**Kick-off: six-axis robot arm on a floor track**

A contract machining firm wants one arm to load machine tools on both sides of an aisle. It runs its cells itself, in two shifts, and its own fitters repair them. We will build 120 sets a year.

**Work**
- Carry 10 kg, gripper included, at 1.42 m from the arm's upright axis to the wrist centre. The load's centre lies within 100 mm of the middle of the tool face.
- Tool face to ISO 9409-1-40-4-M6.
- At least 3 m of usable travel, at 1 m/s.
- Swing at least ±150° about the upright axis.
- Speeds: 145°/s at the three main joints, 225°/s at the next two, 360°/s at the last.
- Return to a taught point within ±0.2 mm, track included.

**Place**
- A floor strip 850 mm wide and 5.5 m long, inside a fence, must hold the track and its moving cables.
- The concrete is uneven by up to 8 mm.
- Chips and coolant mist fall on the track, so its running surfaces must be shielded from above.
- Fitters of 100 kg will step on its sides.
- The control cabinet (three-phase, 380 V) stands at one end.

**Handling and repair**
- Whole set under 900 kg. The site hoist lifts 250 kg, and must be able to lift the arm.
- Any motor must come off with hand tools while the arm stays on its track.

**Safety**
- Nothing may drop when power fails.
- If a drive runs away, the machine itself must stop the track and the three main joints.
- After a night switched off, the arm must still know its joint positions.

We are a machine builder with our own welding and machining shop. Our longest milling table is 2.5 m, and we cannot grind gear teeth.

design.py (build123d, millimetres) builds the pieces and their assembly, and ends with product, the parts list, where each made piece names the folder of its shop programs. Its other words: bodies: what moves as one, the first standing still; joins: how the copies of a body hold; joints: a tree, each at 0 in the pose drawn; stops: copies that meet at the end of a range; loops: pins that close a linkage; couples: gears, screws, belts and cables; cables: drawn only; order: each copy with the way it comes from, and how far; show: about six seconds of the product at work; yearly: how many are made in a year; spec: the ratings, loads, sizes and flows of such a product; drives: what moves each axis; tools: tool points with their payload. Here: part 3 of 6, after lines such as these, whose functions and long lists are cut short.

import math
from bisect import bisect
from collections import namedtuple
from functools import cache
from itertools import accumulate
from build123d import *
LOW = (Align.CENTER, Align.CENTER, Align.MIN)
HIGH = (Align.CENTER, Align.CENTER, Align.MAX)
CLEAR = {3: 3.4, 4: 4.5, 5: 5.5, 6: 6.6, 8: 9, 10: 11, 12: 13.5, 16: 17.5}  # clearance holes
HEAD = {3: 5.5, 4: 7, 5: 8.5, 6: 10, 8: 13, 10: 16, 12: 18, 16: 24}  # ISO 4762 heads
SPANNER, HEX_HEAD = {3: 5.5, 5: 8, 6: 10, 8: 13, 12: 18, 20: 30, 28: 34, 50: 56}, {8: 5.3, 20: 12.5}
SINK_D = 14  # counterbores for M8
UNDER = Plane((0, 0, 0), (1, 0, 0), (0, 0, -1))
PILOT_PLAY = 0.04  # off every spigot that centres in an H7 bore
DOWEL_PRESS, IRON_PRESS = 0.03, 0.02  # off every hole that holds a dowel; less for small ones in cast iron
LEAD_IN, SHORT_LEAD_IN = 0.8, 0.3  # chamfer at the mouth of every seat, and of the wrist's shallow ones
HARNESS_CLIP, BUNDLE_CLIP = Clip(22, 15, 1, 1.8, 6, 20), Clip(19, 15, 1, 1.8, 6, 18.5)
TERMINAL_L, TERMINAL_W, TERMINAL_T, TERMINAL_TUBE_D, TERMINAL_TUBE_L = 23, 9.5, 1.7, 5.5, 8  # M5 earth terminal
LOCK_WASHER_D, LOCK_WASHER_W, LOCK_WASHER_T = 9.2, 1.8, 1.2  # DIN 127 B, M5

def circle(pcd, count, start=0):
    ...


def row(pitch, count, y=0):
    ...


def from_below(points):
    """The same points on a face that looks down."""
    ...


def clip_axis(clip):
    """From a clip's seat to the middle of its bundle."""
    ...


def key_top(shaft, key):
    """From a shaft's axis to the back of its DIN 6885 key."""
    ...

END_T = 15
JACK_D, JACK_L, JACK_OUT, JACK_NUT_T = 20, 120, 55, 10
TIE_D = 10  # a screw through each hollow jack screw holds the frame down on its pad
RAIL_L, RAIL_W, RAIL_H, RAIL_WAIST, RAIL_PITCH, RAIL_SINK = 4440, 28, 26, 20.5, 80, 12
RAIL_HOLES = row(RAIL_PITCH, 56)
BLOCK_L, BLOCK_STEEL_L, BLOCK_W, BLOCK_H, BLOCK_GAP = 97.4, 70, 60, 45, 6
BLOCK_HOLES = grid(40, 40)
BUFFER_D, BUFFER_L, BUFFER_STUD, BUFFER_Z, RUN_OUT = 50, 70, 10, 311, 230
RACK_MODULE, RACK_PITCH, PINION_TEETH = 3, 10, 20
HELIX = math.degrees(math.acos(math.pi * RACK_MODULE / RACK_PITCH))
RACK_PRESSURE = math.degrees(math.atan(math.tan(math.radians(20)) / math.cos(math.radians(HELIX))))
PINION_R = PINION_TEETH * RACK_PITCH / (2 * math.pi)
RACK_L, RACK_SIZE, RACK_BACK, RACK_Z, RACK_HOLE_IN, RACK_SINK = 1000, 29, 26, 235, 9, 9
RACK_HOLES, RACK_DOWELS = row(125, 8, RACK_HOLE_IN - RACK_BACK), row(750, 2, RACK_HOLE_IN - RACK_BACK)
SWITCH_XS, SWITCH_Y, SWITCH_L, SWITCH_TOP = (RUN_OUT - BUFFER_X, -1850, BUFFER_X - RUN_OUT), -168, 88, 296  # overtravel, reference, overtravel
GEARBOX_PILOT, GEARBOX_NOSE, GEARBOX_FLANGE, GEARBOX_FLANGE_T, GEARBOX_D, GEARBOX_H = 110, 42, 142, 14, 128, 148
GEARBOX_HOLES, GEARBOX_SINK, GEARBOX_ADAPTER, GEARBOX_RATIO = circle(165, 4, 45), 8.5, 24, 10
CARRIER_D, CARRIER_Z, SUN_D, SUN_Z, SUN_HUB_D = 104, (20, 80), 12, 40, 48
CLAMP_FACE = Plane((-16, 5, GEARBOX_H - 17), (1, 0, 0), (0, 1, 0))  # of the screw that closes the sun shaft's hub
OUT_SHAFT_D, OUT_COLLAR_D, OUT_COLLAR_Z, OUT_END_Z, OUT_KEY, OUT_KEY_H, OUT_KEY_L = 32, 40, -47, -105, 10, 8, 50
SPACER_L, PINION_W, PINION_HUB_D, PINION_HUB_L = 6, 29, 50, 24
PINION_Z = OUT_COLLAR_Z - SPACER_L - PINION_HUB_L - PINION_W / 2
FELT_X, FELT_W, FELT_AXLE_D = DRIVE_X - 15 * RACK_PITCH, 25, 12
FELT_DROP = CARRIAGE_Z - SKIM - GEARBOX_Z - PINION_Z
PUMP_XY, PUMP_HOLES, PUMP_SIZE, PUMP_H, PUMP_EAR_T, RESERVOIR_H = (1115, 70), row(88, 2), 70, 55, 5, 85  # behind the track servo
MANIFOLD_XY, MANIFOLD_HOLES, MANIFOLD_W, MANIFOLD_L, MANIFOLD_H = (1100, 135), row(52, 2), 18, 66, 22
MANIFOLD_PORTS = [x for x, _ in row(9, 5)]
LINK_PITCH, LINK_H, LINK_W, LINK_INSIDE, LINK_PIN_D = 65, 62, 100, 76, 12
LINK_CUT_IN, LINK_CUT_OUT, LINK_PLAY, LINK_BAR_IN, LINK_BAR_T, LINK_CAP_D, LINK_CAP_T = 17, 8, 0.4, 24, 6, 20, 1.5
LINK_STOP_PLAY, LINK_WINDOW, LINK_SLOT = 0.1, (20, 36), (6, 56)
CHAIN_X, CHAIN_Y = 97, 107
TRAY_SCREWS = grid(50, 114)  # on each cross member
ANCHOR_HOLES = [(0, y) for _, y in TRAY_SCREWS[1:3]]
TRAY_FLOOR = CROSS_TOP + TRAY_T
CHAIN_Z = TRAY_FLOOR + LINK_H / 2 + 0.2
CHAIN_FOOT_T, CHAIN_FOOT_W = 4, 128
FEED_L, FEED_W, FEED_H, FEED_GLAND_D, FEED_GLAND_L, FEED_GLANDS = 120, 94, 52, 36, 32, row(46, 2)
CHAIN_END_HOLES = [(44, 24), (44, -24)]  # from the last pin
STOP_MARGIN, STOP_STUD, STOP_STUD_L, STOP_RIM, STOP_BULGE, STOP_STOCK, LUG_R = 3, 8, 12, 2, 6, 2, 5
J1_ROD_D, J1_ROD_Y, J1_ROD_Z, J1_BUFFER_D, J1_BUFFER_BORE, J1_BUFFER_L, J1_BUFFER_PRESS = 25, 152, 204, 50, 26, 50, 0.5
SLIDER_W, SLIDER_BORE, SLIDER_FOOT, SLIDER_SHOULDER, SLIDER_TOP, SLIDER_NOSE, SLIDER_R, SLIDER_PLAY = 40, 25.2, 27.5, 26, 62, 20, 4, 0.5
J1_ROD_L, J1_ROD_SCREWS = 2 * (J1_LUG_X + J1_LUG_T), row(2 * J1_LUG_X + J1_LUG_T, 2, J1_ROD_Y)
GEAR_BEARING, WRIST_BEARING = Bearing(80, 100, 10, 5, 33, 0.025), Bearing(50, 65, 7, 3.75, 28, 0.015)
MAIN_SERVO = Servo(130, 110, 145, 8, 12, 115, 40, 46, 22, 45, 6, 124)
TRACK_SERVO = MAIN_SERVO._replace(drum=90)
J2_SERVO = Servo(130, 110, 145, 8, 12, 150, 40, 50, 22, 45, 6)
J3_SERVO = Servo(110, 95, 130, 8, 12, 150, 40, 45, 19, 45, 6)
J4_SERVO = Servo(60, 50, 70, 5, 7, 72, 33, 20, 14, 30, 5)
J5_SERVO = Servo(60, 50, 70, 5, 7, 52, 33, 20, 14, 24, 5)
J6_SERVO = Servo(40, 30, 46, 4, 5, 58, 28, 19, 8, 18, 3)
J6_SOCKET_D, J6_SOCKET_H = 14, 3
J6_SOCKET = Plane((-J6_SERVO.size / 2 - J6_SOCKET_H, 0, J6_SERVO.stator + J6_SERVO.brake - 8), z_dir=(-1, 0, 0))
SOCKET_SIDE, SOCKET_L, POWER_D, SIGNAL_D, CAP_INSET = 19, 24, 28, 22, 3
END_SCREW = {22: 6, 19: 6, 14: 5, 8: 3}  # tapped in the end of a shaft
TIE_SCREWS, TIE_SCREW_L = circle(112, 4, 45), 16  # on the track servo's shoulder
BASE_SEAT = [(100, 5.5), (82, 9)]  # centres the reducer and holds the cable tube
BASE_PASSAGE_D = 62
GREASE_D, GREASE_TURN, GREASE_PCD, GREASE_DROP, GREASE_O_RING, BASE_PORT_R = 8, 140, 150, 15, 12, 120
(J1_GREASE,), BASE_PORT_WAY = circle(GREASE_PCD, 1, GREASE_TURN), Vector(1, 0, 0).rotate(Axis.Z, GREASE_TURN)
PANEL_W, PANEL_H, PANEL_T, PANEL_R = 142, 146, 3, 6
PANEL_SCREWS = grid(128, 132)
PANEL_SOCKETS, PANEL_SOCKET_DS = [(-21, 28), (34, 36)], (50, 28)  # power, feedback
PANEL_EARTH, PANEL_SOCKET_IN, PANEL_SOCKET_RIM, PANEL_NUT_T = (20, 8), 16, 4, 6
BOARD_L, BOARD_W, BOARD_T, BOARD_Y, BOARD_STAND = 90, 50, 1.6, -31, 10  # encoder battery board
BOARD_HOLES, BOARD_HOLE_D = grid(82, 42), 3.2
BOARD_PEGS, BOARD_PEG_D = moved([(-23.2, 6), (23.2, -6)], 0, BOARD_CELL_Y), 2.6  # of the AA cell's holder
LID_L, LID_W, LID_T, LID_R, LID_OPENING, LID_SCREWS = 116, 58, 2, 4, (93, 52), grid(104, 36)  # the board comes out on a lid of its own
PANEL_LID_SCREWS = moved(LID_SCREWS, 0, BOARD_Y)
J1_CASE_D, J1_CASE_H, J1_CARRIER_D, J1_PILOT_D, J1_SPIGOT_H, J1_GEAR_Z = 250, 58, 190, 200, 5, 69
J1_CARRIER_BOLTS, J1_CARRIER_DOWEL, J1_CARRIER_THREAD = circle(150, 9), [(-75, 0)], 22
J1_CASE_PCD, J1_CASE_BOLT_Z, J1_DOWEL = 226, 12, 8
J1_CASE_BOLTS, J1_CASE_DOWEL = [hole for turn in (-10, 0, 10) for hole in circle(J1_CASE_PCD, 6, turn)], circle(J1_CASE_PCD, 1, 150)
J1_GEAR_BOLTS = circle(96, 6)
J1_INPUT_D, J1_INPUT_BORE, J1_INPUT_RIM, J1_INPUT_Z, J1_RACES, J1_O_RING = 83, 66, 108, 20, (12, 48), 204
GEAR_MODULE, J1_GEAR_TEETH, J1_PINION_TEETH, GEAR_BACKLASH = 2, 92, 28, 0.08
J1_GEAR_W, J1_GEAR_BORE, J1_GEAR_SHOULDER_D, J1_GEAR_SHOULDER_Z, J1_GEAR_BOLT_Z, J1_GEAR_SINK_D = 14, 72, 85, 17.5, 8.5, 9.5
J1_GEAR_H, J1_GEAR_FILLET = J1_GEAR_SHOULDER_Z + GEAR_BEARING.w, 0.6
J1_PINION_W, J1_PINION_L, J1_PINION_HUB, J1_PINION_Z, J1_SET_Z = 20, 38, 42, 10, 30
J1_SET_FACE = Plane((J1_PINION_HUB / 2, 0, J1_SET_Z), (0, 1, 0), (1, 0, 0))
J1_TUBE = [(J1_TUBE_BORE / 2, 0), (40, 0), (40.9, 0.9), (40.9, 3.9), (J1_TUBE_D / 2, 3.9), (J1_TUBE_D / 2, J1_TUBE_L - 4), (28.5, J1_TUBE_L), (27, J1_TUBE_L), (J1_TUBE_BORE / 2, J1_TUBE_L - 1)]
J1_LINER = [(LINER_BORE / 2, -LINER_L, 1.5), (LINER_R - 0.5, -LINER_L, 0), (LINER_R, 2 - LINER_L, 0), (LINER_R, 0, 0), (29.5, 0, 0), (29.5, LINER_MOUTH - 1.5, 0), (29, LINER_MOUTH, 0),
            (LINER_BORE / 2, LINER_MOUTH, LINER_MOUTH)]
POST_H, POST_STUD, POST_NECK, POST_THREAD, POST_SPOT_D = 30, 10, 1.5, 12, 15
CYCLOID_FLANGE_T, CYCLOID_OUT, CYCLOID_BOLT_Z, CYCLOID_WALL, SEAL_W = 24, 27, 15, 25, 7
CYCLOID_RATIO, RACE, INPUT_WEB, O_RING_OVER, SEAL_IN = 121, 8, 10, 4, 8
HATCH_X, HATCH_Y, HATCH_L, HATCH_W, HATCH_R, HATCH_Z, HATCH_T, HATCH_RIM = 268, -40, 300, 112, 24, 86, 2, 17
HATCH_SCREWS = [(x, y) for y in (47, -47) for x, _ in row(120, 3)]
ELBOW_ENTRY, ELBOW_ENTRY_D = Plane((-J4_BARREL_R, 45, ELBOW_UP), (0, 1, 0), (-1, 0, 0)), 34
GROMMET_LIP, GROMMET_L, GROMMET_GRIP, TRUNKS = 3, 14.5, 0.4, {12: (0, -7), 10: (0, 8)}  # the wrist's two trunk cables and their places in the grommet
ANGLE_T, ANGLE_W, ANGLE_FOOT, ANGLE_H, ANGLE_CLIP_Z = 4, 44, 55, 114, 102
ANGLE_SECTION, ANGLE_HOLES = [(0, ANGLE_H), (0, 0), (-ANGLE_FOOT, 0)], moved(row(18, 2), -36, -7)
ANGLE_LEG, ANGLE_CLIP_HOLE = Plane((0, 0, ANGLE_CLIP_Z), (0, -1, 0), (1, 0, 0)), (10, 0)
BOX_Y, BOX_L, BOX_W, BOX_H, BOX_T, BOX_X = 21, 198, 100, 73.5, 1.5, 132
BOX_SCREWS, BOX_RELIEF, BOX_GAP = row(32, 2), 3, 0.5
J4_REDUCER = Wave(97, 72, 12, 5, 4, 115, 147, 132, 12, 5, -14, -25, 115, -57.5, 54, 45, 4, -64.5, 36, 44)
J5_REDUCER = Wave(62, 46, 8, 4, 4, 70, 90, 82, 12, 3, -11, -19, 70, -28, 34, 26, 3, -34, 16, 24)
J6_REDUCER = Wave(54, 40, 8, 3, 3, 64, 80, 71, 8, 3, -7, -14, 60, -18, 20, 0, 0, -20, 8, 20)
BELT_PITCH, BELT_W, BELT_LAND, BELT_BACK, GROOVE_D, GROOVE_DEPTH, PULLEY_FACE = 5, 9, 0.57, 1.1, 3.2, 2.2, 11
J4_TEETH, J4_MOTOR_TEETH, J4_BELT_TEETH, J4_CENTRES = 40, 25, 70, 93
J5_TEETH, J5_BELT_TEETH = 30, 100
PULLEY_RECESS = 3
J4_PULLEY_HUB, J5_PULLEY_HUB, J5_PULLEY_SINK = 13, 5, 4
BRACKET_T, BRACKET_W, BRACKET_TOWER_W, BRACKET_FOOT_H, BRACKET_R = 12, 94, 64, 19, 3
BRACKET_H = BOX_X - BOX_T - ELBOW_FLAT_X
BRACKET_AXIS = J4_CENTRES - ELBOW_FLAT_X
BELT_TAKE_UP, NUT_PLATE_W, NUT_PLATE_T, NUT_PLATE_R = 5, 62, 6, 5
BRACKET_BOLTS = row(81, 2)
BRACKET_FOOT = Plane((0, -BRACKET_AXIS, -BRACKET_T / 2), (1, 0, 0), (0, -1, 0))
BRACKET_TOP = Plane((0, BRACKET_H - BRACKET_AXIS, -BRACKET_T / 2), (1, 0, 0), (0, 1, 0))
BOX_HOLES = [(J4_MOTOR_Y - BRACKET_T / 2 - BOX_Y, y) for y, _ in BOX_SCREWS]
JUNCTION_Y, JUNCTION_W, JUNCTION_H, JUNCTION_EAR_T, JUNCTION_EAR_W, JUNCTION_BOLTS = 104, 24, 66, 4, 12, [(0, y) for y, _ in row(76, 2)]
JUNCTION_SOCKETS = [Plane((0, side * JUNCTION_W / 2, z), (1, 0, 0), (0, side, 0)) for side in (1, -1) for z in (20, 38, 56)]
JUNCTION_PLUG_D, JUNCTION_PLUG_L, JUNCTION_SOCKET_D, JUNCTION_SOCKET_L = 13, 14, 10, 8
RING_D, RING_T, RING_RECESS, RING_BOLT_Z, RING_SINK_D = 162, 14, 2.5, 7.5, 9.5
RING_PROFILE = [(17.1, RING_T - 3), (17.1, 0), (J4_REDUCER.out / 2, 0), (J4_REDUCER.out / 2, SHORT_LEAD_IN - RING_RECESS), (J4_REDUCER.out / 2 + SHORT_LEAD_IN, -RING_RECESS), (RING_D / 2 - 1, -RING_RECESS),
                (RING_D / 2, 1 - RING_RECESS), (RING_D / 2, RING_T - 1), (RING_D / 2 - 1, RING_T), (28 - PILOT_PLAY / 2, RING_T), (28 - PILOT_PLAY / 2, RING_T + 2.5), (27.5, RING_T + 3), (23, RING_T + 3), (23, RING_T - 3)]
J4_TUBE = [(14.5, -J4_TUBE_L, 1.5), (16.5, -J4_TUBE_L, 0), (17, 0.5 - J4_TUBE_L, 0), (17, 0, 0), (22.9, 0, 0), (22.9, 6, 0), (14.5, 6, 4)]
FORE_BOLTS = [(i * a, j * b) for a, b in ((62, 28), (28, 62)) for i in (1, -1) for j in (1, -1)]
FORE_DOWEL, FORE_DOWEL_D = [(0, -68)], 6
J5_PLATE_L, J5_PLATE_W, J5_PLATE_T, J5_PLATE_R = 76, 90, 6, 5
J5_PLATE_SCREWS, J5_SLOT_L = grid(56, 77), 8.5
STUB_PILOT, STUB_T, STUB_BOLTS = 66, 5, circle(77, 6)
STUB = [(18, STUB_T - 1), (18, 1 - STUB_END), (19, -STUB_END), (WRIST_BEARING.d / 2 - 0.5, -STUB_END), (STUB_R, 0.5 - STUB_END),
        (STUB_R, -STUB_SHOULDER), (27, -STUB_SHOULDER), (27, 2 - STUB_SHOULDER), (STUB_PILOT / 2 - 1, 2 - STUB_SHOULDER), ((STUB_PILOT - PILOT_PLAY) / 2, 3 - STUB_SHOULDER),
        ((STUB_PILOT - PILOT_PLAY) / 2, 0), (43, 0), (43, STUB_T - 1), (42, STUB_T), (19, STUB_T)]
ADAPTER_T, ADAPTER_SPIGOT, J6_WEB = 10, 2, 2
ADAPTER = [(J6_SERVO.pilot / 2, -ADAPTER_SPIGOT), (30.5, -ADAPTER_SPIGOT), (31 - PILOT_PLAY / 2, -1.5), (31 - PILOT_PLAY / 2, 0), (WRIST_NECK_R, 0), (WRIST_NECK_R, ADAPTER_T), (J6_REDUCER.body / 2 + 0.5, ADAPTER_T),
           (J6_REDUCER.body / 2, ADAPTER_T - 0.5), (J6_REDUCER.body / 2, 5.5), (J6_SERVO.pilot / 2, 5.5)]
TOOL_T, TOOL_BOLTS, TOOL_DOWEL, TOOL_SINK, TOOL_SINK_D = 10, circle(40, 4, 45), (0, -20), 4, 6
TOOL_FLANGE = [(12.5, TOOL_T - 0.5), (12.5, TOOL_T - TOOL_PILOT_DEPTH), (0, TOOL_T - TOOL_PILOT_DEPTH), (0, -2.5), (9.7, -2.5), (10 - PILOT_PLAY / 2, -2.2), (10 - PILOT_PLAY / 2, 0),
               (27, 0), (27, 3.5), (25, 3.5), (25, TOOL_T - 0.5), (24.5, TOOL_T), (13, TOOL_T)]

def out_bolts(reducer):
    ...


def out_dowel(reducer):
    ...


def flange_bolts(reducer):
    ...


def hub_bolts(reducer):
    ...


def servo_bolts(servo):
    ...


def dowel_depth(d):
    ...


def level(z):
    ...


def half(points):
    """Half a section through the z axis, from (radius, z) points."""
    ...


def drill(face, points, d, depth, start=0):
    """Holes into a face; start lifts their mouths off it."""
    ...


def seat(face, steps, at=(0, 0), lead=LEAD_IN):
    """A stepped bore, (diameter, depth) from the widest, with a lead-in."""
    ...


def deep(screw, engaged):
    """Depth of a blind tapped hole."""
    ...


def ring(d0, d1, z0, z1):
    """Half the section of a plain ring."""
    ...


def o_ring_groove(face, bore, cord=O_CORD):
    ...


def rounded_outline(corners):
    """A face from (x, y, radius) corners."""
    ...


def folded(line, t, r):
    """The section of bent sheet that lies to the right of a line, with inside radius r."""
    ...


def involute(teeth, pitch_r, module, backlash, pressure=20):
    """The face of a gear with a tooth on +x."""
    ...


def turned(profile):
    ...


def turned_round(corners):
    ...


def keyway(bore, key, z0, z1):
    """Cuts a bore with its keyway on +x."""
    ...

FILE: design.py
def make_centre_gear():
    with BuildPart() as gear:
        extrude(involute(J1_GEAR_TEETH, GEAR_MODULE * J1_GEAR_TEETH / 2, GEAR_MODULE, GEAR_BACKLASH), J1_GEAR_W, (0, 0, 1))
        Cylinder(J1_GEAR_SHOULDER_D / 2, J1_GEAR_SHOULDER_Z, align=LOW)
        fillet(gear.edges(Select.NEW), J1_GEAR_FILLET)
        Cylinder((GEAR_BEARING.d + GEAR_BEARING.press) / 2, J1_GEAR_H, align=LOW)
        chamfer(gear.edges().group_by(Axis.Z)[-1], LEAD_IN)
        seat(UNDER, [(J1_GEAR_BORE, J1_GEAR_H)])
        drill(level(J1_GEAR_W), J1_GEAR_BOLTS, CLEAR[5], J1_GEAR_W)
        drill(level(J1_GEAR_W), J1_GEAR_BOLTS, J1_GEAR_SINK_D, J1_GEAR_W - J1_GEAR_BOLT_Z)
    return gear.part


def make_j1_pinion():
    with BuildPart() as pinion:
        extrude(involute(J1_PINION_TEETH, GEAR_MODULE * J1_PINION_TEETH / 2, GEAR_MODULE, GEAR_BACKLASH), J1_PINION_W, (0, 0, 1))
        Cylinder(J1_PINION_HUB / 2, J1_PINION_L, align=LOW)
        seat(level(J1_PINION_L), [(MAIN_SERVO.shaft, J1_PINION_L)])
        keyway(MAIN_SERVO.shaft, MAIN_SERVO.key, 0, J1_PINION_L)
        drill(J1_SET_FACE, [(0, 0)], 6, J1_PINION_HUB / 2)
    return pinion.part


def make_j1_cable_tube():
    return turned(J1_TUBE)


def make_j1_tube_liner():
    return turned_round(J1_LINER)


def make_j1_stop_rod():
    with BuildPart() as rod:
        Cylinder(J1_ROD_D / 2, J1_ROD_L)
        chamfer(rod.edges().filter_by(GeomType.CIRCLE), SHORT_LEAD_IN)
    return rod.part


def make_j1_stop_slider():
    """About its rod, which lies along x; its foot keeps it upright."""
    side = [(SLIDER_W / 2, -SLIDER_FOOT, 0), (SLIDER_W / 2, SLIDER_SHOULDER, 0), (SLIDER_NOSE / 2, SLIDER_SHOULDER, SLIDER_R), (SLIDER_NOSE / 2, SLIDER_TOP, 0)]
    with BuildPart() as slider:
        extrude(Plane.XZ * rounded_outline(side + [(-x, z, r) for x, z, r in side[::-1]]), SLIDER_W / 2, both=True)
        seat(Plane.YZ.offset(SLIDER_W / 2), [(SLIDER_BORE, SLIDER_W)])
    return slider.part


def make_harness_angle():
    with BuildPart() as angle:
        extrude(Plane.XZ * folded(ANGLE_SECTION, ANGLE_T, ANGLE_T), ANGLE_W / 2, both=True)
        drill(level(ANGLE_T), ANGLE_HOLES, CLEAR[6], ANGLE_T)
        drill(ANGLE_LEG, [ANGLE_CLIP_HOLE], HARNESS_CLIP.screw, ANGLE_T)
    return angle.part


def make_connector_panel():
    with BuildPart() as panel:
        with BuildSketch():
            RectangleRounded(PANEL_W, PANEL_H, PANEL_R)
            with Locations((0, BOARD_Y)):
                RectangleRounded(*LID_OPENING, 1, mode=Mode.SUBTRACT)
        extrude(amount=PANEL_T)
        drill(level(PANEL_T), [*PANEL_SCREWS, PANEL_EARTH], CLEAR[5], PANEL_T)
        for at, d in zip(PANEL_SOCKETS, PANEL_SOCKET_DS):
            drill(level(PANEL_T), [at], d + 0.4, PANEL_T)
        drill(level(PANEL_T), PANEL_LID_SCREWS, 4, PANEL_T)
    return panel.part


def make_battery_lid():
    with BuildPart() as lid:
        with BuildSketch():
            RectangleRounded(LID_L, LID_W, LID_R)
        extrude(amount=LID_T)
        drill(level(LID_T), LID_SCREWS, CLEAR[4], LID_T)
        drill(level(LID_T), BOARD_HOLES, CLEAR[3], LID_T)
    return lid.part


def make_battery_board():
    with BuildPart() as board:
        Box(BOARD_L, BOARD_W, BOARD_T, align=LOW)
        drill(level(BOARD_T), BOARD_HOLES, BOARD_HOLE_D, BOARD_T)
        drill(level(BOARD_T), BOARD_PEGS, BOARD_PEG_D, BOARD_T)
    return board.part


def make_hatch_cover():
    with BuildPart() as cover:
        with BuildSketch():
            RectangleRounded(HATCH_L, HATCH_W, HATCH_R)
        extrude(amount=HATCH_T)
        drill(level(HATCH_T), HATCH_SCREWS, CLEAR[5], HATCH_T)
    return cover.part


def make_motor_box():
    """A pan that opens toward +z, with relieved corners."""
    bend = 2 * BOX_T
    with BuildPart() as box:
        for plane, span, width in ((Plane.XZ, BOX_L, BOX_W), (Plane.YZ, BOX_W, BOX_L)):
            line = [(span / 2, BOX_H), (span / 2, 0), (-span / 2, 0), (-span / 2, BOX_H)]
            extrude(plane * folded(line, BOX_T, BOX_T), width / 2 - bend, both=True)
        with Locations(*[(x, y, bend + BOX_RELIEF) for x, y in ((0, (BOX_W - BOX_T) / 2), (0, (BOX_T - BOX_W) / 2))]):
            Box(BOX_L, BOX_T, BOX_H - bend - BOX_RELIEF, align=LOW)
        with Locations(*[(x, 0, bend + BOX_RELIEF) for x, _ in row(BOX_L - BOX_T, 2)]):
            Box(BOX_T, BOX_W - 2 * (BOX_T + BOX_GAP), BOX_H - bend - BOX_RELIEF, align=LOW)
        drill(level(BOX_T), BOX_HOLES, CLEAR[4], BOX_T)
    return box.part


def make_motor_bracket():
    """About the J4 servo's axis, its foot toward -y."""
    foot, top = -BRACKET_AXIS, BRACKET_H - BRACKET_AXIS
    side = [(BRACKET_W / 2, foot, 0), (BRACKET_W / 2, foot + BRACKET_FOOT_H, 0), (BRACKET_TOWER_W / 2, foot + BRACKET_FOOT_H, BRACKET_R), (BRACKET_TOWER_W / 2, top, BRACKET_R)]
    with BuildPart() as bracket:
        extrude(rounded_outline(side + [(-x, y, r) for x, y, r in side[::-1]]), BRACKET_T, (0, 0, -1))
        with BuildSketch():
            SlotCenterToCenter(BELT_TAKE_UP, J4_SERVO.pilot, rotation=90)
        extrude(amount=-BRACKET_T, mode=Mode.SUBTRACT)
        chamfer(bracket.faces().sort_by(Axis.Z)[-1].inner_wires()[0].edges(), LEAD_IN)
        with BuildSketch():
            with Locations(*servo_bolts(J4_SERVO)):
                SlotCenterToCenter(BELT_TAKE_UP, CLEAR[5], rotation=90)
        extrude(amount=-BRACKET_T, mode=Mode.SUBTRACT)
        drill(BRACKET_FOOT, BRACKET_BOLTS, CLEAR[5], BRACKET_FOOT_H + 1)
        drill(BRACKET_TOP, BOX_SCREWS, 4, deep(4, 8))
    return bracket.part


def make_j4_nut_plate():
    with BuildPart() as plate:
        with BuildSketch():
            RectangleRounded(NUT_PLATE_W, NUT_PLATE_W, NUT_PLATE_R)
            Circle(J4_SERVO.pilot / 2, mode=Mode.SUBTRACT)
        extrude(amount=NUT_PLATE_T)
        drill(level(NUT_PLATE_T), servo_bolts(J4_SERVO), 5, NUT_PLATE_T)
    return plate.part


def pulley_r(teeth):
    return teeth * BELT_PITCH / (2 * math.pi) - BELT_LAND


def belt_grooves(teeth, z):
    with BuildSketch(level(z)) as grooves:
        with PolarLocations(pulley_r(teeth) - GROOVE_DEPTH + GROOVE_D, teeth):
            SlotOverall(2 * GROOVE_D, GROOVE_D)
    return grooves.sketch


def pulley_profile(teeth, hub, reducer):
    r, neck, bore, fit, top = pulley_r(teeth), pulley_r(teeth) - GROOVE_DEPTH - 0.5, reducer.bore / 2, reducer.hub / 2, hub + PULLEY_FACE
    return [(bore, PULLEY_RECESS), (fit, PULLEY_RECESS), (fit, 0.4), (fit + 0.4, 0), (neck, 0), (neck, hub), (r, hub), (r, top), (bore, top)]


def driven_pulley(teeth, hub, reducer, sink):
    """Centred on the reducer's input by a recess at z = 0."""
    with BuildPart() as pulley:
        revolve(half(pulley_profile(teeth, hub, reducer)), Axis.Z)
        extrude(belt_grooves(teeth, hub), PULLEY_FACE, mode=Mode.SUBTRACT)
        drill(level(hub + PULLEY_FACE), hub_bolts(reducer), CLEAR[reducer.hub_screw], hub + PULLEY_FACE)
        if sink:
            drill(level(hub + PULLEY_FACE), hub_bolts(reducer), HEAD[reducer.hub_screw] + 0.5, sink)
    return pulley.part


def make_j4_pulley():
    return driven_pulley(J4_TEETH, J4_PULLEY_HUB, J4_REDUCER, 0)


def make_j5_pulley():
    return driven_pulley(J5_TEETH, J5_PULLEY_HUB, J5_REDUCER, J5_PULLEY_SINK)


def make_forearm_ring():
    with BuildPart() as ring:
        revolve(half(RING_PROFILE), Axis.Z)
        drill(level(RING_T), out_bolts(J4_REDUCER), CLEAR[5], RING_T)
        drill(level(RING_T), out_bolts(J4_REDUCER), RING_SINK_D, RING_T - RING_BOLT_Z)
        drill(level(RING_T), FORE_BOLTS, 6, RING_T + RING_RECESS)
        drill(level(RING_T), out_dowel(J4_REDUCER), J4_REDUCER.dowel - DOWEL_PRESS, RING_T)
        drill(level(RING_T), FORE_DOWEL, FORE_DOWEL_D - DOWEL_PRESS, dowel_depth(FORE_DOWEL_D))
    return ring.part


def make_j4_cable_tube():
    return turned_round(J4_TUBE)


def make_j5_motor_plate():
    with BuildPart() as plate:
        with BuildSketch():
            RectangleRounded(J5_PLATE_L, J5_PLATE_W, J5_PLATE_R)
            with Locations(*J5_PLATE_SCREWS):
                SlotOverall(J5_SLOT_L, CLEAR[4], mode=Mode.SUBTRACT)
        extrude(amount=-J5_PLATE_T)
        seat(Plane.XY, [(J5_SERVO.pilot, J5_PLATE_T)])
        drill(Plane.XY, servo_bolts(J5_SERVO), 5, J5_PLATE_T)
    return plate.part


def make_wrist_stub():
    with BuildPart() as stub:
        revolve(half(STUB), Axis.Z)
        drill(level(STUB_T), STUB_BOLTS, CLEAR[4], STUB_T)
    return stub.part


def make_j6_adapter():
    with BuildPart() as adapter:
        revolve(half(ADAPTER), Axis.Z)
        drill(level(ADAPTER_T), flange_bolts(J6_REDUCER), CLEAR[3], ADAPTER_T)
        drill(level(ADAPTER_T), servo_bolts(J6_SERVO), 4, ADAPTER_T + ADAPTER_SPIGOT)
    return adapter.part


def make_tool_flange():
    with BuildPart() as flange:
        revolve(half(TOOL_FLANGE), Axis.Z)
        drill(level(TOOL_T), out_bolts(J6_REDUCER), CLEAR[3], TOOL_T)
        drill(level(TOOL_T), out_bolts(J6_REDUCER), TOOL_SINK_D, TOOL_SINK)
        drill(level(TOOL_T), [*TOOL_BOLTS, TOOL_DOWEL], 6, TOOL_T)
        drill(level(TOOL_T), out_dowel(J6_REDUCER), J6_REDUCER.dowel - DOWEL_PRESS, TOOL_T)
    return flange.part


# ================================================================ bought units
def hexagon(across, z0, z1, mode=Mode.ADD):
    with BuildSketch(level(z0)) as section:
        RegularPolygon(across / 2, 6, major_radius=False)
    extrude(section.sketch, z1 - z0, mode=mode)


def servo_outline(servo, inset=0):
    """A square with its corners cut back to clear the flange screws."""
    side, across = servo.size - 2 * inset, servo.pcd - 2.2 * servo.screw - 2 * inset
    with BuildSketch() as outline:
        Rectangle(side, side)
        Rectangle(across, across, rotation=45, mode=Mode.INTERSECT)
        fillet(outline.vertices(), servo.size / 25)
    return outline.sketch


def servo_sockets(servo):
    """The faces that carry the power socket and the encoder socket; a plug's tail points along their x."""
    cap = servo.drum / 2 or servo.size / 2 - CAP_INSET
    return [Plane(at, (0, 0, -1), (1, 0, 0)) for at in ((servo.size / 2, SOCKET_SIDE, servo.stator + servo.brake - 16), (cap, -SOCKET_SIDE, servo.stator + servo.brake + servo.cap / 2))]


def servo_socket(face, d):
    with Locations(face.offset(-12)):
        Cylinder(d / 2, SOCKET_L + 12, align=LOW)


def make_servo_stator(servo):
    with BuildPart() as stator:
        with BuildSketch():
            RectangleRounded(servo.size, servo.size, servo.size / 10)
        extrude(amount=servo.flange)
        extrude(servo_outline(servo), servo.stator)
        Cylinder((servo.pilot - PILOT_PLAY) / 2, min(5, servo.size / 20), align=HIGH)
        with PolarLocations(servo.size / 2, 4):  # cooling grooves
            with Locations(*[(0, y, servo.flange + 6) for y, _ in row(servo.size / 7, 3)]):
                Box(servo.size / 40, servo.size / 25, servo.stator - servo.flange - 12, align=LOW, mode=Mode.SUBTRACT)
        drill(level(servo.flange), servo_bolts(servo), CLEAR[servo.screw], servo.flange)
        drill(level(servo.stator), [(0, 0)], servo.size / 2, servo.stator - servo.flange)
        drill(level(servo.stator), [(0, 0)], servo.shaft + 0.06, servo.stator + 6)
    return stator.part


def make_servo_rotor(servo):
    """Shaft with its key, magnet drum, brake disc and encoder disc."""
    brake, code = servo.stator + servo.brake - 8, servo.stator + servo.brake + 4
    with BuildPart() as rotor:
        revolve(half([(0, -servo.out), (servo.shaft / 2 - 0.8, -servo.out), (servo.shaft / 2 - 0.01, 0.8 - servo.out), (servo.shaft / 2 - 0.01, code + 2), (0, code + 2)]), Axis.Z)
        revolve(ring(0, servo.size / 2 - 1, servo.flange + 0.1, servo.stator - 0.1), Axis.Z)
        revolve(ring(0, servo.size * 0.6, brake, brake + 4), Axis.Z)
        revolve(ring(0, servo.size * 0.45, code, code + 2), Axis.Z)
        with Locations((0, 0, 2 - servo.out)):
            Box(key_top(servo.shaft, servo.key), servo.key - 0.02, servo.out * 0.7, align=(Align.MIN, Align.CENTER, Align.MIN))
        drill(UNDER.offset(servo.out), [(0, 0)], END_SCREW[servo.shaft], 2.5 * END_SCREW[servo.shaft])
    return rotor.part


def make_servo_brake(servo):
    top = servo.stator + servo.brake
    with BuildPart() as brake:
        extrude(Pos(0, 0, servo.stator) * servo_outline(servo), servo.brake)
        chamfer(brake.edges().group_by(Axis.Z)[0], 0.8)
        revolve(ring(0, servo.size * 0.6 + 2, top - 8.2, top), Axis.Z, mode=Mode.SUBTRACT)
        drill(level(top), [(0, 0)], servo.shaft + 0.06, servo.brake)
        if servo is TRACK_SERVO:
            drill(level(top), TIE_SCREWS, 5, TIE_SCREW_L)
        if servo is J6_SERVO:
            with Locations(J6_SOCKET):
                Cylinder(J6_SOCKET_D / 2, J6_SOCKET_H + 2, align=HIGH)
            drill(J6_SOCKET, [(0, 0)], JUNCTION_SOCKET_D, JUNCTION_SOCKET_L)
        if servo.size > 100:
            servo_socket(servo_sockets(servo)[0], POWER_D)
    return brake.part


def make_servo_encoder(servo):
    start = servo.stator + servo.brake
    with BuildPart() as cap:
        if servo.drum:
            revolve(ring(0, servo.drum, start, start + servo.cap), Axis.Z)
        else:
            extrude(Pos(0, 0, start) * servo_outline(servo, CAP_INSET * (servo.size > 100)), servo.cap)
        fillet(cap.edges().group_by(Axis.Z)[-1], servo.size / 40)
        revolve(ring(0, servo.size * 0.45 + 2, start, start + 8), Axis.Z, mode=Mode.SUBTRACT)
        drill(level(start + servo.cap), circle((servo.drum or servo.size) * 0.72, 4, 45), servo.size / 18, 2)
        if servo in (J2_SERVO, J3_SERVO):
            drill(level(start + servo.cap), [(0, 0)], servo.size / 4, 0.8)
        if servo.size > 100:
            servo_socket(servo_sockets(servo)[1], SIGNAL_D)
    return cap.part


def plug_tail(d):
    """Where the cable leaves a right-angle plug."""
    return Vector(1.6 * d, 0, SOCKET_L + 6 + d / 2)


def make_angle_plug(d):
    tail = plug_tail(d)
    with BuildPart() as plug:
        revolve(half([(d / 2, 2), (d / 2 + 2.5, 2), (d / 2 + 2.5, SOCKET_L + 3), (d / 2, SOCKET_L + 4), (d / 2, tail.Z + d / 2 - 2), (d / 2 - 3, tail.Z + d / 2 + 1), (0, tail.Z + d / 2 + 1), (0, SOCKET_L), (d / 2, SOCKET_L)]), Axis.Z)
        outlet = half([(0, 0), (0.42 * d, 0), (0.42 * d, d), (0.48 * d, d), (0.48 * d, 1.35 * d), (0.34 * d, tail.X), (0, tail.X)])
        revolve(Plane((0, 0, tail.Z), z_dir=(1, 0, 0)).location * outlet, Axis((0, 0, tail.Z), (1, 0, 0)))
    return plug.part


def make_panel_socket(d):
    r = d / 2
    return turned([(0, -PANEL_SOCKET_IN), (r, -PANEL_SOCKET_IN), (r, 0), (r + 4, 0), (r + 4, PANEL_SOCKET_RIM), (r, PANEL_SOCKET_RIM), (r, PANEL_SOCKET_RIM + SOCKET_L), (0, PANEL_SOCKET_RIM + SOCKET_L)])


def make_gearbox_housing():
    with BuildPart() as housing:
        for z, height, size in ((0, GEARBOX_FLANGE_T, GEARBOX_FLANGE), (GEARBOX_H - GEARBOX_ADAPTER, GEARBOX_ADAPTER, MAIN_SERVO.size)):
            with BuildSketch(level(z)):
                RectangleRounded(size, size, size / 10)
            extrude(amount=height)
        revolve(half([(0, -GEARBOX_NOSE), (GEARBOX_PILOT / 2 - 1, -GEARBOX_NOSE), ((GEARBOX_PILOT - PILOT_PLAY) / 2, 1 - GEARBOX_NOSE), ((GEARBOX_PILOT - PILOT_PLAY) / 2, 0), (GEARBOX_D / 2, 0),
                      (GEARBOX_D / 2, GEARBOX_H - 1), (0, GEARBOX_H - 1)]), Axis.Z)
        revolve(ring(0, CARRIER_D + 1, CARRIER_Z[0] - 0.1, CARRIER_Z[1] + 0.1), Axis.Z, mode=Mode.SUBTRACT)
        drill(Plane.XY, [(0, 0)], OUT_COLLAR_D + 0.06, GEARBOX_NOSE, CARRIER_Z[0])
        seat(level(GEARBOX_H), [(MAIN_SERVO.pilot, 6), (SUN_HUB_D + 0.06, GEARBOX_H - CARRIER_Z[1])])
        drill(level(GEARBOX_H), servo_bolts(MAIN_SERVO), 8, 16)
        drill(UNDER, GEARBOX_HOLES, 8, GEARBOX_FLANGE_T)
        drill(Plane(Rot(0, 0, 90) * CLAMP_FACE.location), [(0, 0)], 10, 0, MAIN_SERVO.size)
    return housing.part


KEY_SEAT = Plane((key_top(OUT_SHAFT_D, OUT_KEY) - OUT_KEY_H, 0, PINION_Z + PINION_HUB_L / 2), (0, 0, 1), (1, 0, 0))


def make_parallel_key():
    with BuildPart() as key:
        with BuildSketch():
            SlotOverall(OUT_KEY_L, OUT_KEY)
        extrude(amount=OUT_KEY_H)
    return key.part


def make_gearbox_carrier():
    r = OUT_SHAFT_D / 2
    with BuildPart() as carrier:
        revolve(half([(0, OUT_END_Z), (r - 1, OUT_END_Z), (r, OUT_END_Z + 1), (r, OUT_COLLAR_Z), (OUT_COLLAR_D / 2, OUT_COLLAR_Z), (OUT_COLLAR_D / 2, CARRIER_Z[0]), (CARRIER_D / 2, CARRIER_Z[0]),
                      (CARRIER_D / 2, CARRIER_Z[1]), (SUN_D / 2 + 0.5, CARRIER_Z[1]), (SUN_D / 2 + 0.5, SUN_Z - 1), (0, SUN_Z - 1)]), Axis.Z)
        add(KEY_SEAT.location * make_parallel_key(), mode=Mode.SUBTRACT)
        drill(UNDER.offset(-OUT_END_Z), [(0, 0)], 10, 24)
    return carrier.part


def make_gearbox_sun():
    """The sun shaft with the clamp hub for the servo."""
    top = GEARBOX_H - 7
    with BuildPart() as sun:
        revolve(half([(0, SUN_Z), (SUN_D / 2, SUN_Z), (SUN_D / 2, CARRIER_Z[1] + 0.2), (SUN_HUB_D / 2, CARRIER_Z[1] + 0.2), (SUN_HUB_D / 2, top), (0, top)]), Axis.Z)
        keyway(MAIN_SERVO.shaft - 0.02, MAIN_SERVO.key, GEARBOX_H - MAIN_SERVO.out - 1, top)
        with Locations((0, 0, top)):
            Box(SUN_HUB_D, 1.5, 30, align=(Align.MAX, Align.CENTER, Align.MAX), mode=Mode.SUBTRACT)
        drill(CLAMP_FACE, [(0, 0)], 5, 26)
        drill(CLAMP_FACE, [(0, 0)], CLEAR[5], 5)
        drill(CLAMP_FACE, [(0, 0)], HEAD[5] + 0.5, 0, 20)
    return sun.part


def helical_wheel(width):
    """Right-handed, with a tooth on +x at z = 0, the middle of its face."""
    twist = math.degrees(width * math.tan(math.radians(HELIX)) / PINION_R)
    face = Pos(0, 0, -width / 2) * Rot(0, 0, -twist / 2) * involute(PINION_TEETH, PINION_R, RACK_MODULE, 2 * GEAR_BACKLASH, RACK_PRESSURE)
    return Solid.extrude_linear_with_rotation(face, (0, 0, -width / 2), (0, 0, width), twist)


def make_track_pinion():
    with BuildPart() as pinion:
        add(helical_wheel(PINION_W))
        revolve(ring(0, PINION_HUB_D, PINION_W / 2, PINION_W / 2 + PINION_HUB_L), Axis.Z)
        keyway(OUT_SHAFT_D, OUT_KEY, -PINION_W, PINION_W + PINION_HUB_L)
    return pinion.part


def make_rack():
    """Its pitch line is the x axis; it ends in the middle of a gap."""
    lean, root = math.tan(math.radians(RACK_PRESSURE)), -1.25 * RACK_MODULE
    tooth = [(way * (RACK_PITCH / 4 - lean * y), y) for way, y in ((-1, root), (-1, RACK_MODULE), (1, RACK_MODULE), (1, root))]
    teeth = [(at + x, y) for at, _ in row(RACK_PITCH, RACK_L // RACK_PITCH) for x, y in tooth]
    slant = Vector(RACK_SIZE * math.tan(math.radians(HELIX)), 0, RACK_SIZE)
    with BuildPart() as rack:
        with BuildSketch(Plane((-slant.X / 2, 0, 0))):
            Polygon((-RACK_L / 2, -RACK_BACK), (RACK_L / 2, -RACK_BACK), (RACK_L / 2, root), *teeth[::-1], (-RACK_L / 2, root), align=None)
        extrude(amount=slant.length, dir=slant.normalized())
        drill(level(RACK_SIZE), RACK_HOLES, CLEAR[8], RACK_SIZE)
        drill(level(RACK_SIZE), RACK_HOLES, SINK_D, RACK_SINK)
        drill(level(RACK_SIZE), RACK_DOWELS, 8, RACK_SIZE)
    return rack.part


def make_felt_wheel():
    with BuildPart() as wheel:
        add(helical_wheel(FELT_W))
        Cylinder(FELT_AXLE_D / 2 + 0.1, FELT_W, mode=Mode.SUBTRACT)
    return wheel.part

def make_felt_axle():
    r, low, high = FELT_AXLE_D / 2, -FELT_W / 2 - 0.2, FELT_W / 2 + 0.2
    with BuildPart() as axle:
        revolve(half([(0, low - 3), (2 * r, low - 3), (2 * r, low), (r, low), (r, high), (5, high), (5, FELT_DROP + 15), (0, FELT_DROP + 15)]), Axis.Z)
        hexagon(19, high, FELT_DROP)
    return axle.part


def rail_outline(play):
    w, waist, top = RAIL_W / 2 + play, RAIL_WAIST / 2 + play, RAIL_H + play
    side = [(w, 0), (w, 7), (waist, 11), (waist, 15), (w, 19 - play), (w, top - 2), (w - 2, top)]
    return Face(Wire.make_polygon([(0, y, z) for y, z in side + [(-y, z) for y, z in side[::-1]]]))


def make_guide_rail():
    with BuildPart() as rail:
        extrude(rail_outline(0), RAIL_L / 2, both=True)
        drill(level(RAIL_H), RAIL_HOLES, CLEAR[8], RAIL_H)
        drill(level(RAIL_H), RAIL_HOLES, SINK_D, RAIL_SINK)
    return rail.part


def make_guide_block():
    with BuildPart() as block:
        with Locations((0, 0, BLOCK_GAP)):
            Box(BLOCK_STEEL_L, BLOCK_W, BLOCK_H - BLOCK_GAP, align=LOW)
            Box(BLOCK_L, BLOCK_W - 2, BLOCK_H - BLOCK_GAP - 1, align=LOW)
        extrude(rail_outline(0.05), BLOCK_L, both=True, mode=Mode.SUBTRACT)
        drill(level(BLOCK_H), BLOCK_HOLES, 8, 10)
    return block.part


def make_jack_screw():
    with BuildPart() as screw:
        add(make_fastener("ISO4017", JACK_D, JACK_L))
        drill(level(HEX_HEAD[JACK_D]), [(0, 0)], CLEAR[TIE_D], JACK_L + HEX_HEAD[JACK_D])
    return screw.part


def make_buffer():
    r = BUFFER_D / 2
    return turned([(0, -END_T), (BUFFER_STUD / 2, -END_T), (BUFFER_STUD / 2, 0), (r, 0), (r, BUFFER_L - 3), (r - 3, BUFFER_L), (0, BUFFER_L)])


def make_proximity_switch():
    return turned([(0, -SWITCH_L), (4, -SWITCH_L), (4, 4 - SWITCH_L), (6, 4 - SWITCH_L), (6, -6), (5.2, -6), (5.2, 0), (0, 0)])


def make_lubricator():
    with BuildPart() as pump:
        with BuildSketch():
            RectangleRounded(PUMP_SIZE + 32, 30, 6)
        extrude(amount=PUMP_EAR_T)
        with BuildSketch():
            RectangleRounded(PUMP_SIZE, PUMP_SIZE, 8)
        extrude(amount=PUMP_H)
        drill(level(PUMP_EAR_T), PUMP_HOLES, CLEAR[6], PUMP_EAR_T)
    return pump.part


def make_reservoir():
    r = PUMP_SIZE / 2 - 3
    return turned([(r - 2, 0), (r, 0), (r, RESERVOIR_H - 6), (r - 6, RESERVOIR_H), (12, RESERVOIR_H), (12, RESERVOIR_H + 8), (0, RESERVOIR_H + 8), (0, RESERVOIR_H - 2), (r - 7, RESERVOIR_H - 2), (r - 2, RESERVOIR_H - 7)])


def make_manifold():
    with BuildPart() as manifold:
        Box(MANIFOLD_L, MANIFOLD_W, MANIFOLD_H, align=LOW)
        with Locations(*[(x, MANIFOLD_W / 2, MANIFOLD_H / 2) for x in MANIFOLD_PORTS]):
            Cylinder(3.5, 8, rotation=(90, 0, 0))
        drill(level(MANIFOLD_H), MANIFOLD_HOLES, CLEAR[5], MANIFOLD_H)
    return manifold.part


def make_feed_socket():
    with BuildPart() as socket:
        Box(30, CHAIN_FOOT_W, CHAIN_FOOT_T, align=LOW)
        with BuildSketch():
            with Locations((-FEED_L / 2, 0)):
                RectangleRounded(FEED_L, FEED_W, 6)
        extrude(amount=FEED_H)
        end = Plane((-FEED_L, 0, FEED_H / 2), (0, 1, 0), (-1, 0, 0))
        with BuildSketch(end):
            with Locations(*FEED_GLANDS):
                RegularPolygon(FEED_GLAND_D / 2, 6, major_radius=False, rotation=30)
        extrude(amount=FEED_GLAND_L)
        drill(end.offset(FEED_GLAND_L), FEED_GLANDS, FEED_GLAND_D - 10, FEED_GLAND_L)
        drill(level(CHAIN_FOOT_T), ANCHOR_HOLES, CLEAR[5], CHAIN_FOOT_T)
    return socket.part


def make_junction_block():
    with BuildPart() as block:
        Box(JUNCTION_EAR_W, 2 * JUNCTION_BOLTS[1][1] + JUNCTION_EAR_W, JUNCTION_EAR_T, align=LOW)
        Box(JUNCTION_W, JUNCTION_W, JUNCTION_H, align=LOW)
        drill(level(JUNCTION_EAR_T), JUNCTION_BOLTS, CLEAR[4], JUNCTION_EAR_T)
        for socket in JUNCTION_SOCKETS:
            drill(socket, [(0, 0)], JUNCTION_SOCKET_D, JUNCTION_SOCKET_L)
    return block.part


def make_junction_plug():
    nose, r = JUNCTION_SOCKET_D / 2, JUNCTION_PLUG_D / 2
    return turned([(0, -JUNCTION_SOCKET_L), (nose, -JUNCTION_SOCKET_L), (nose, 0), (r, 0), (r, JUNCTION_PLUG_L - 4), (r - 3, JUNCTION_PLUG_L), (0, JUNCTION_PLUG_L)])


def make_stop_buffer(stop):
    r = stop.d / 2
    return turned([(0, -STOP_STUD_L), (STOP_STUD / 2, -STOP_STUD_L), (STOP_STUD / 2, 0), (r, 0), (r, stop.l - 2), (r - 2, stop.l), (0, stop.l)])


def make_j1_stop_buffer():
    with BuildPart() as buffer:
        revolve(ring(J1_BUFFER_BORE, J1_BUFFER_D, 0, J1_BUFFER_L), Axis.Z)
    return buffer.part


def make_lock_washer():
    """Pressed flat."""
    with BuildPart() as washer:
        revolve(ring(LOCK_WASHER_D - 2 * LOCK_WASHER_W, LOCK_WASHER_D, 0, LOCK_WASHER_T), Axis.Z)
        with Locations(Location((LOCK_WASHER_D / 2, 0, LOCK_WASHER_T / 2), (30, 0, 0))):
            Box(LOCK_WASHER_D / 2, 0.3, 4 * LOCK_WASHER_T, mode=Mode.SUBTRACT)
    return washer.part


def make_clip_band(clip):
    """Drawn shut; the bundle runs along y, and the screw stands at +x."""
    r = clip_axis(clip)
    with BuildPart() as band:
        with BuildSketch(Plane.XZ):
            with Locations((0, r)):
                Circle(r)
            Rectangle(clip.reach + clip.width / 2, 2 * clip.t, align=(Align.MIN, Align.MIN))
            with Locations((0, r)):
                Circle(r - clip.t, mode=Mode.SUBTRACT)
        extrude(amount=clip.width / 2, both=True)
        drill(level(2 * clip.t), [(clip.reach, 0)], clip.screw + 0.4, 2 * clip.t)
    return band.part


def make_clip_liner(clip):
    with BuildPart() as liner:
        with BuildSketch(Plane.XZ):
            with Locations((0, clip_axis(clip))):
                Circle(clip.d / 2 + clip.liner)
                Circle(clip.d / 2, mode=Mode.SUBTRACT)
        extrude(amount=clip.width / 2 + clip.t, both=True)
    return liner.part


def make_clip_post():
    with BuildPart() as post:
        Cylinder(0.59 * SPANNER[6], POST_H, align=LOW)
        chamfer(post.edges().filter_by(GeomType.CIRCLE), 0.8)
        with BuildSketch():
            RegularPolygon(SPANNER[6] / 2, 6, major_radius=False, rotation=30)
        extrude(amount=POST_H, mode=Mode.INTERSECT)
        drill(level(POST_H), [(0, 0)], 6, POST_THREAD)
        revolve(half([(0, 0), (2.35, 0), (2.35, -POST_NECK), (3, -POST_NECK), (3, 0.6 - POST_STUD), (2.4, -POST_STUD), (0, -POST_STUD)]), Axis.Z)
    return post.part


TERMINAL_END = Vector(TERMINAL_L - TERMINAL_W / 2, 0, TERMINAL_TUBE_D / 2 + 0.1)


def make_earth_terminal():
    palm = TERMINAL_L - TERMINAL_TUBE_L + 1
    with BuildPart() as terminal:
        with BuildSketch():
            with Locations(((palm - TERMINAL_W) / 2, 0)):
                SlotOverall(palm, TERMINAL_W)
        extrude(amount=TERMINAL_T)
        with Locations(Plane(TERMINAL_END, z_dir=(1, 0, 0))):
            Cylinder(TERMINAL_TUBE_D / 2, TERMINAL_TUBE_L, align=HIGH)
        drill(level(TERMINAL_T), [(0, 0)], 5.3, TERMINAL_T)
    return terminal.part


def make_grommet():
    """It is slit on one side and opens round the cables; drawn whole"""
    r = ELBOW_ENTRY_D / 2 + 0.2
    with BuildPart() as grommet:
        revolve(half([(0, -GROMMET_L - GROMMET_LIP), (r - 1, -GROMMET_L - GROMMET_LIP), (r + 2, -GROMMET_L), (r, -GROMMET_L), (r, 0), (r + GROMMET_LIP, 0), (r + GROMMET_LIP - 1, GROMMET_LIP), (0, GROMMET_LIP)]), Axis.Z)
        for d, at in TRUNKS.items():
            drill(level(GROMMET_LIP), [at], d - GROMMET_GRIP, 2 * GROMMET_LIP + GROMMET_L)
    return grommet.part


def side_bands(leading, trailing):
    """A link's two sides, from a pin at the origin toward +x: outer discs on this pin, inner discs on the next; z points into the bend."""
    r, mid = LINK_H / 2, (LINK_W + LINK_INSIDE) / 4
    with BuildSketch(Plane.XZ) as web:
        Polygon((LINK_CUT_OUT, -r), (LINK_PITCH - LINK_CUT_OUT, -r), (LINK_PITCH - LINK_CUT_IN, r), (LINK_CUT_IN, r), align=None)
        with Locations(*[(x, 0) for x, there in ((0, leading), (LINK_PITCH, trailing)) if there]):
            Circle(r + LINK_PLAY, mode=Mode.SUBTRACT)
    for side in (1, -1):
        extrude(Pos(0, side * LINK_INSIDE / 2, 0) * web.sketch, (LINK_W - LINK_INSIDE) / 2, (0, side, 0))
        for there, x, way, y0, y1, hole in ((leading, 0, 1, mid + LINK_PLAY / 2, LINK_W / 2, LINK_PIN_D), (trailing, LINK_PITCH, -1, LINK_INSIDE / 2, mid, LINK_PIN_D + 0.1)):
            if there:
                with BuildSketch(Plane.XZ.offset(-side * y0)) as eye:
                    with Locations((x, 0)):
                        Circle(r)
                    with Locations((x + way * LINK_PITCH / 4, 0)):
                        Rectangle(LINK_PITCH / 2, LINK_H)
                    with Locations((x, 0)):
                        Circle(hole / 2, mode=Mode.SUBTRACT)
                extrude(eye.sketch, y1 - y0, (0, side, 0))


def make_chain_link():
    bar_z = (LINK_H - LINK_BAR_T) / 2
    with BuildPart() as link:
        side_bands(True, True)
        with Locations((LINK_PITCH / 2, 0, bar_z)):
            Box(LINK_BAR_IN, LINK_INSIDE, LINK_BAR_T)
        with Locations((LINK_PITCH / 2, 0, -bar_z)):
            Box(LINK_PITCH - LINK_STOP_PLAY, LINK_INSIDE, LINK_BAR_T)
            Box(*LINK_WINDOW, LINK_BAR_T, mode=Mode.SUBTRACT)
        with Locations((LINK_SLOT[0] / 2, 0, -bar_z)):
            Box(*LINK_SLOT, LINK_BAR_T, mode=Mode.SUBTRACT)
    return link.part


def make_chain_anchor():
    """The fixed end, whose foot lies on the tray."""
    floor, hole_x = TRAY_FLOOR - CHAIN_Z, LINK_PITCH - CHAIN_X + TRAY_SCREWS[0][0]
    with BuildPart() as anchor:
        side_bands(False, True)
        with Locations((hole_x + 17, 0, floor)):
            Box(60, CHAIN_FOOT_W, CHAIN_FOOT_T, align=LOW)
        drill(Plane((hole_x, 0, floor + CHAIN_FOOT_T)), ANCHOR_HOLES, CLEAR[5], CHAIN_FOOT_T)
    return anchor.part


def make_chain_end():
    """The towed end, whose foot lies on the bracket's shelf."""
    with BuildPart() as end:
        side_bands(True, False)
        with Locations((CHAIN_END_HOLES[0][0], 0, LINK_H / 2)):
            Box(26, LINK_INSIDE, CHAIN_FOOT_T, align=HIGH)
        drill(level(LINK_H / 2), CHAIN_END_HOLES, CLEAR[6], CHAIN_FOOT_T)
    return end.part


def make_chain_pin():
    depth = (LINK_W - LINK_INSIDE) / 2
    return turned([(0, -depth), (LINK_PIN_D / 2, -depth), (LINK_PIN_D / 2, 0), (LINK_CAP_D / 2, 0), (LINK_CAP_D / 2 - 0.8, LINK_CAP_T), (2.5, LINK_CAP_T), (2.5, -4), (0, -4)])


def races(d, levels, play=0):
    """Cuts the grooves of a reducer's two main bearings."""
    for z in levels:
        revolve(ring(d - RACE - 2 * play, d + RACE, z - RACE / 2 - play, z + RACE / 2 + play), Axis.Z, mode=Mode.SUBTRACT)


def make_main_bearing(d):
    """An angular contact ball bearing inside a bought reducer; drawn as one ring"""
    with BuildPart() as bearing:
        revolve(ring(d - RACE, d + RACE, -RACE / 2, RACE / 2), Axis.Z)
        for z in (-RACE / 2, RACE / 2 - 1):
            revolve(ring(d - RACE / 3, d + RACE / 3, z, z + 1), Axis.Z, mode=Mode.SUBTRACT)
    return bearing.part


def make_o_ring(bore, cord):
    with BuildPart() as o_ring:
        Torus((bore + cord) / 2, cord / 2)
    return o_ring.part


def make_j1_case():
    r, bore, pilot = J1_CASE_D / 2, J1_CARRIER_D / 2 + 0.2, (J1_PILOT_D - PILOT_PLAY) / 2
    with BuildPart() as case:
        revolve(half([(bore, 2), (r - 1, 2), (r, 3), (r, J1_CASE_H - 1), (r - 1, J1_CASE_H), (pilot, J1_CASE_H), (pilot, J1_CASE_H + 4.2), (pilot - 0.8, J1_CASE_H + 5), (bore, J1_CASE_H + 5)]), Axis.Z)
        races(J1_CARRIER_D, J1_RACES)
        o_ring_groove(level(J1_CASE_H), J1_O_RING)
        drill(UNDER, J1_CASE_BOLTS, CLEAR[8], J1_CASE_H)
        drill(UNDER, J1_CASE_BOLTS, SINK_D, J1_CASE_BOLT_Z)
        drill(level(J1_CASE_H), J1_CASE_DOWEL, J1_DOWEL, dowel_depth(J1_DOWEL))
    return case.part


def make_j1_carrier():
    spigot, depth, r = BASE_SEAT[0][0], J1_SPIGOT_H, J1_CARRIER_D / 2
    with BuildPart() as carrier:
        revolve(half([(BASE_PASSAGE_D / 2, -depth), (spigot / 2 - 0.8, -depth), ((spigot - PILOT_PLAY) / 2, 0.8 - depth), ((spigot - PILOT_PLAY) / 2, 0), (r, 0), (r, J1_CASE_H), (J1_INPUT_D / 2 + 0.03, J1_CASE_H),
                      (J1_INPUT_D / 2 + 0.03, J1_INPUT_Z - 0.1), (BASE_PASSAGE_D / 2, J1_INPUT_Z - 0.1)]), Axis.Z)
        races(J1_CARRIER_D, J1_RACES, 0.03)
        races(J1_INPUT_D, [J1_INPUT_Z + RACE], 0.05)
        drill(UNDER, J1_CARRIER_BOLTS, 12, J1_CARRIER_THREAD)
        drill(UNDER, J1_CARRIER_DOWEL, J1_DOWEL, dowel_depth(J1_DOWEL))
        drill(UNDER, from_below([J1_GREASE]), GREASE_D, J1_RACES[0] + GREASE_D)  # the grease way; its run on past the discs and cranks is not drawn
        drill(Plane(BASE_PORT_WAY * r + (0, 0, J1_RACES[0] + RACE / 2), z_dir=BASE_PORT_WAY), [(0, 0)], GREASE_D - 2, r - GREASE_PCD / 2)
    return carrier.part


def make_j1_input():
    bore, r, rim, spigot = J1_INPUT_BORE / 2, J1_INPUT_D / 2, J1_INPUT_RIM / 2, (J1_GEAR_BORE - PILOT_PLAY) / 2
    with BuildPart() as shaft:
        revolve(half([(bore, J1_INPUT_Z), (r, J1_INPUT_Z), (r, J1_CASE_H + 1), (rim, J1_CASE_H + 1), (rim, J1_GEAR_Z), (spigot, J1_GEAR_Z), (spigot, J1_GEAR_Z + 5), (bore, J1_GEAR_Z + 5)]), Axis.Z)
        revolve(ring(J1_INPUT_BORE, J1_INPUT_D + RACE - 0.1, J1_INPUT_Z + RACE / 2, J1_INPUT_Z + 1.5 * RACE), Axis.Z)  # its ball bearing
        drill(level(J1_GEAR_Z), J1_GEAR_BOLTS, 5, 10)
    return shaft.part


def cycloid_races(reducer):
    return [RACE - reducer.depth + 2, CYCLOID_FLANGE_T - RACE]


def make_cycloid_case(reducer):
    r, bore, pilot = reducer.flange / 2, reducer.carrier / 2 + 0.2, (reducer.pilot - PILOT_PLAY) / 2
    with BuildPart() as case:
        revolve(half([(bore, -reducer.depth), (pilot - 1, -reducer.depth), (pilot, 1 - reducer.depth), (pilot, 0), (r, 0), (r, CYCLOID_FLANGE_T - 1), (r - 1, CYCLOID_FLANGE_T), (bore, CYCLOID_FLANGE_T)]), Axis.Z)
        races(reducer.carrier, cycloid_races(reducer))
        o_ring_groove(UNDER, reducer.pilot + O_RING_OVER)
        drill(level(CYCLOID_FLANGE_T), flange_bolts(reducer), CLEAR[reducer.screw], CYCLOID_FLANGE_T)
        drill(level(CYCLOID_FLANGE_T), flange_bolts(reducer), HEAD[reducer.screw] + 1, CYCLOID_FLANGE_T - CYCLOID_BOLT_Z)
    return case.part


def make_cycloid_carrier(reducer):
    r, hole, spigot, back = reducer.carrier / 2, reducer.sleeve / 2 + 0.5, (reducer.spigot - PILOT_PLAY) / 2, 2 - reducer.depth
    with BuildPart() as carrier:
        revolve(half([(0, 0), (hole, 0), (hole, back), (r, back), (r, CYCLOID_OUT), (spigot, CYCLOID_OUT), (spigot, CYCLOID_OUT + 3.2), (spigot - 0.8, CYCLOID_OUT + 4), (0, CYCLOID_OUT + 4)]), Axis.Z)
        races(reducer.carrier, cycloid_races(reducer), 0.03)
        drill(level(CYCLOID_OUT), out_bolts(reducer), reducer.out_screw, 20)
        drill(level(CYCLOID_OUT), out_dowel(reducer), reducer.dowel, dowel_depth(reducer.dowel))
    return carrier.part


def make_input_gear(reducer):
    """Keyed on the servo's shaft, in the servo's coordinates; the lip seal runs on its sleeve."""
    r, servo, end = reducer.sleeve / 2, reducer.servo, 2 - reducer.back
    with BuildPart() as gear:
        revolve(half([(0, end), (0.6 * r, end), (0.6 * r, end + 14), (r - 2, end + 14), (r, end + 20), (r, -6.5), (0, -6.5)]), Axis.Z)
        keyway(servo.shaft, servo.key, -servo.out, 0)
        drill(UNDER.offset(-end), [(0, 0)], CLEAR[6], -end)
        drill(UNDER.offset(-end), [(0, 0)], HEAD[6] + 1, -end - servo.out - INPUT_WEB)
    return gear.part


def make_lip_seal(d, od, w):
    """Type A, its open side toward +z."""
    r, h = d / 2, (od - d) / 2
    case = [(0.93, 0), (1, 0.1), (1, 0.9), (0.93, 1), (0.76, 1), (0.72, 0.95), (0.72, 0.28)]
    lip = [(0.3, 0.28), (0.25, 0.42), (0.3, 0.56), (0.36, 0.88), (0.3, 0.95), (0.23, 0.95), (0, 0.72), (0.2, 0.28), (0.22, 0)]
    return turned([(r + a * h, b * w) for a, b in case] + [(r + a * w, b * w) for a, b in lip])


def input_bearing(unit, play, mode):
    """The ball bearing that locates a wave generator, or its seat."""
    revolve(ring(unit.hub - 1, unit.hub + RACE + 2 * play, unit.end + 2 - play, unit.end + 7 + play), Axis.Z, mode=mode)
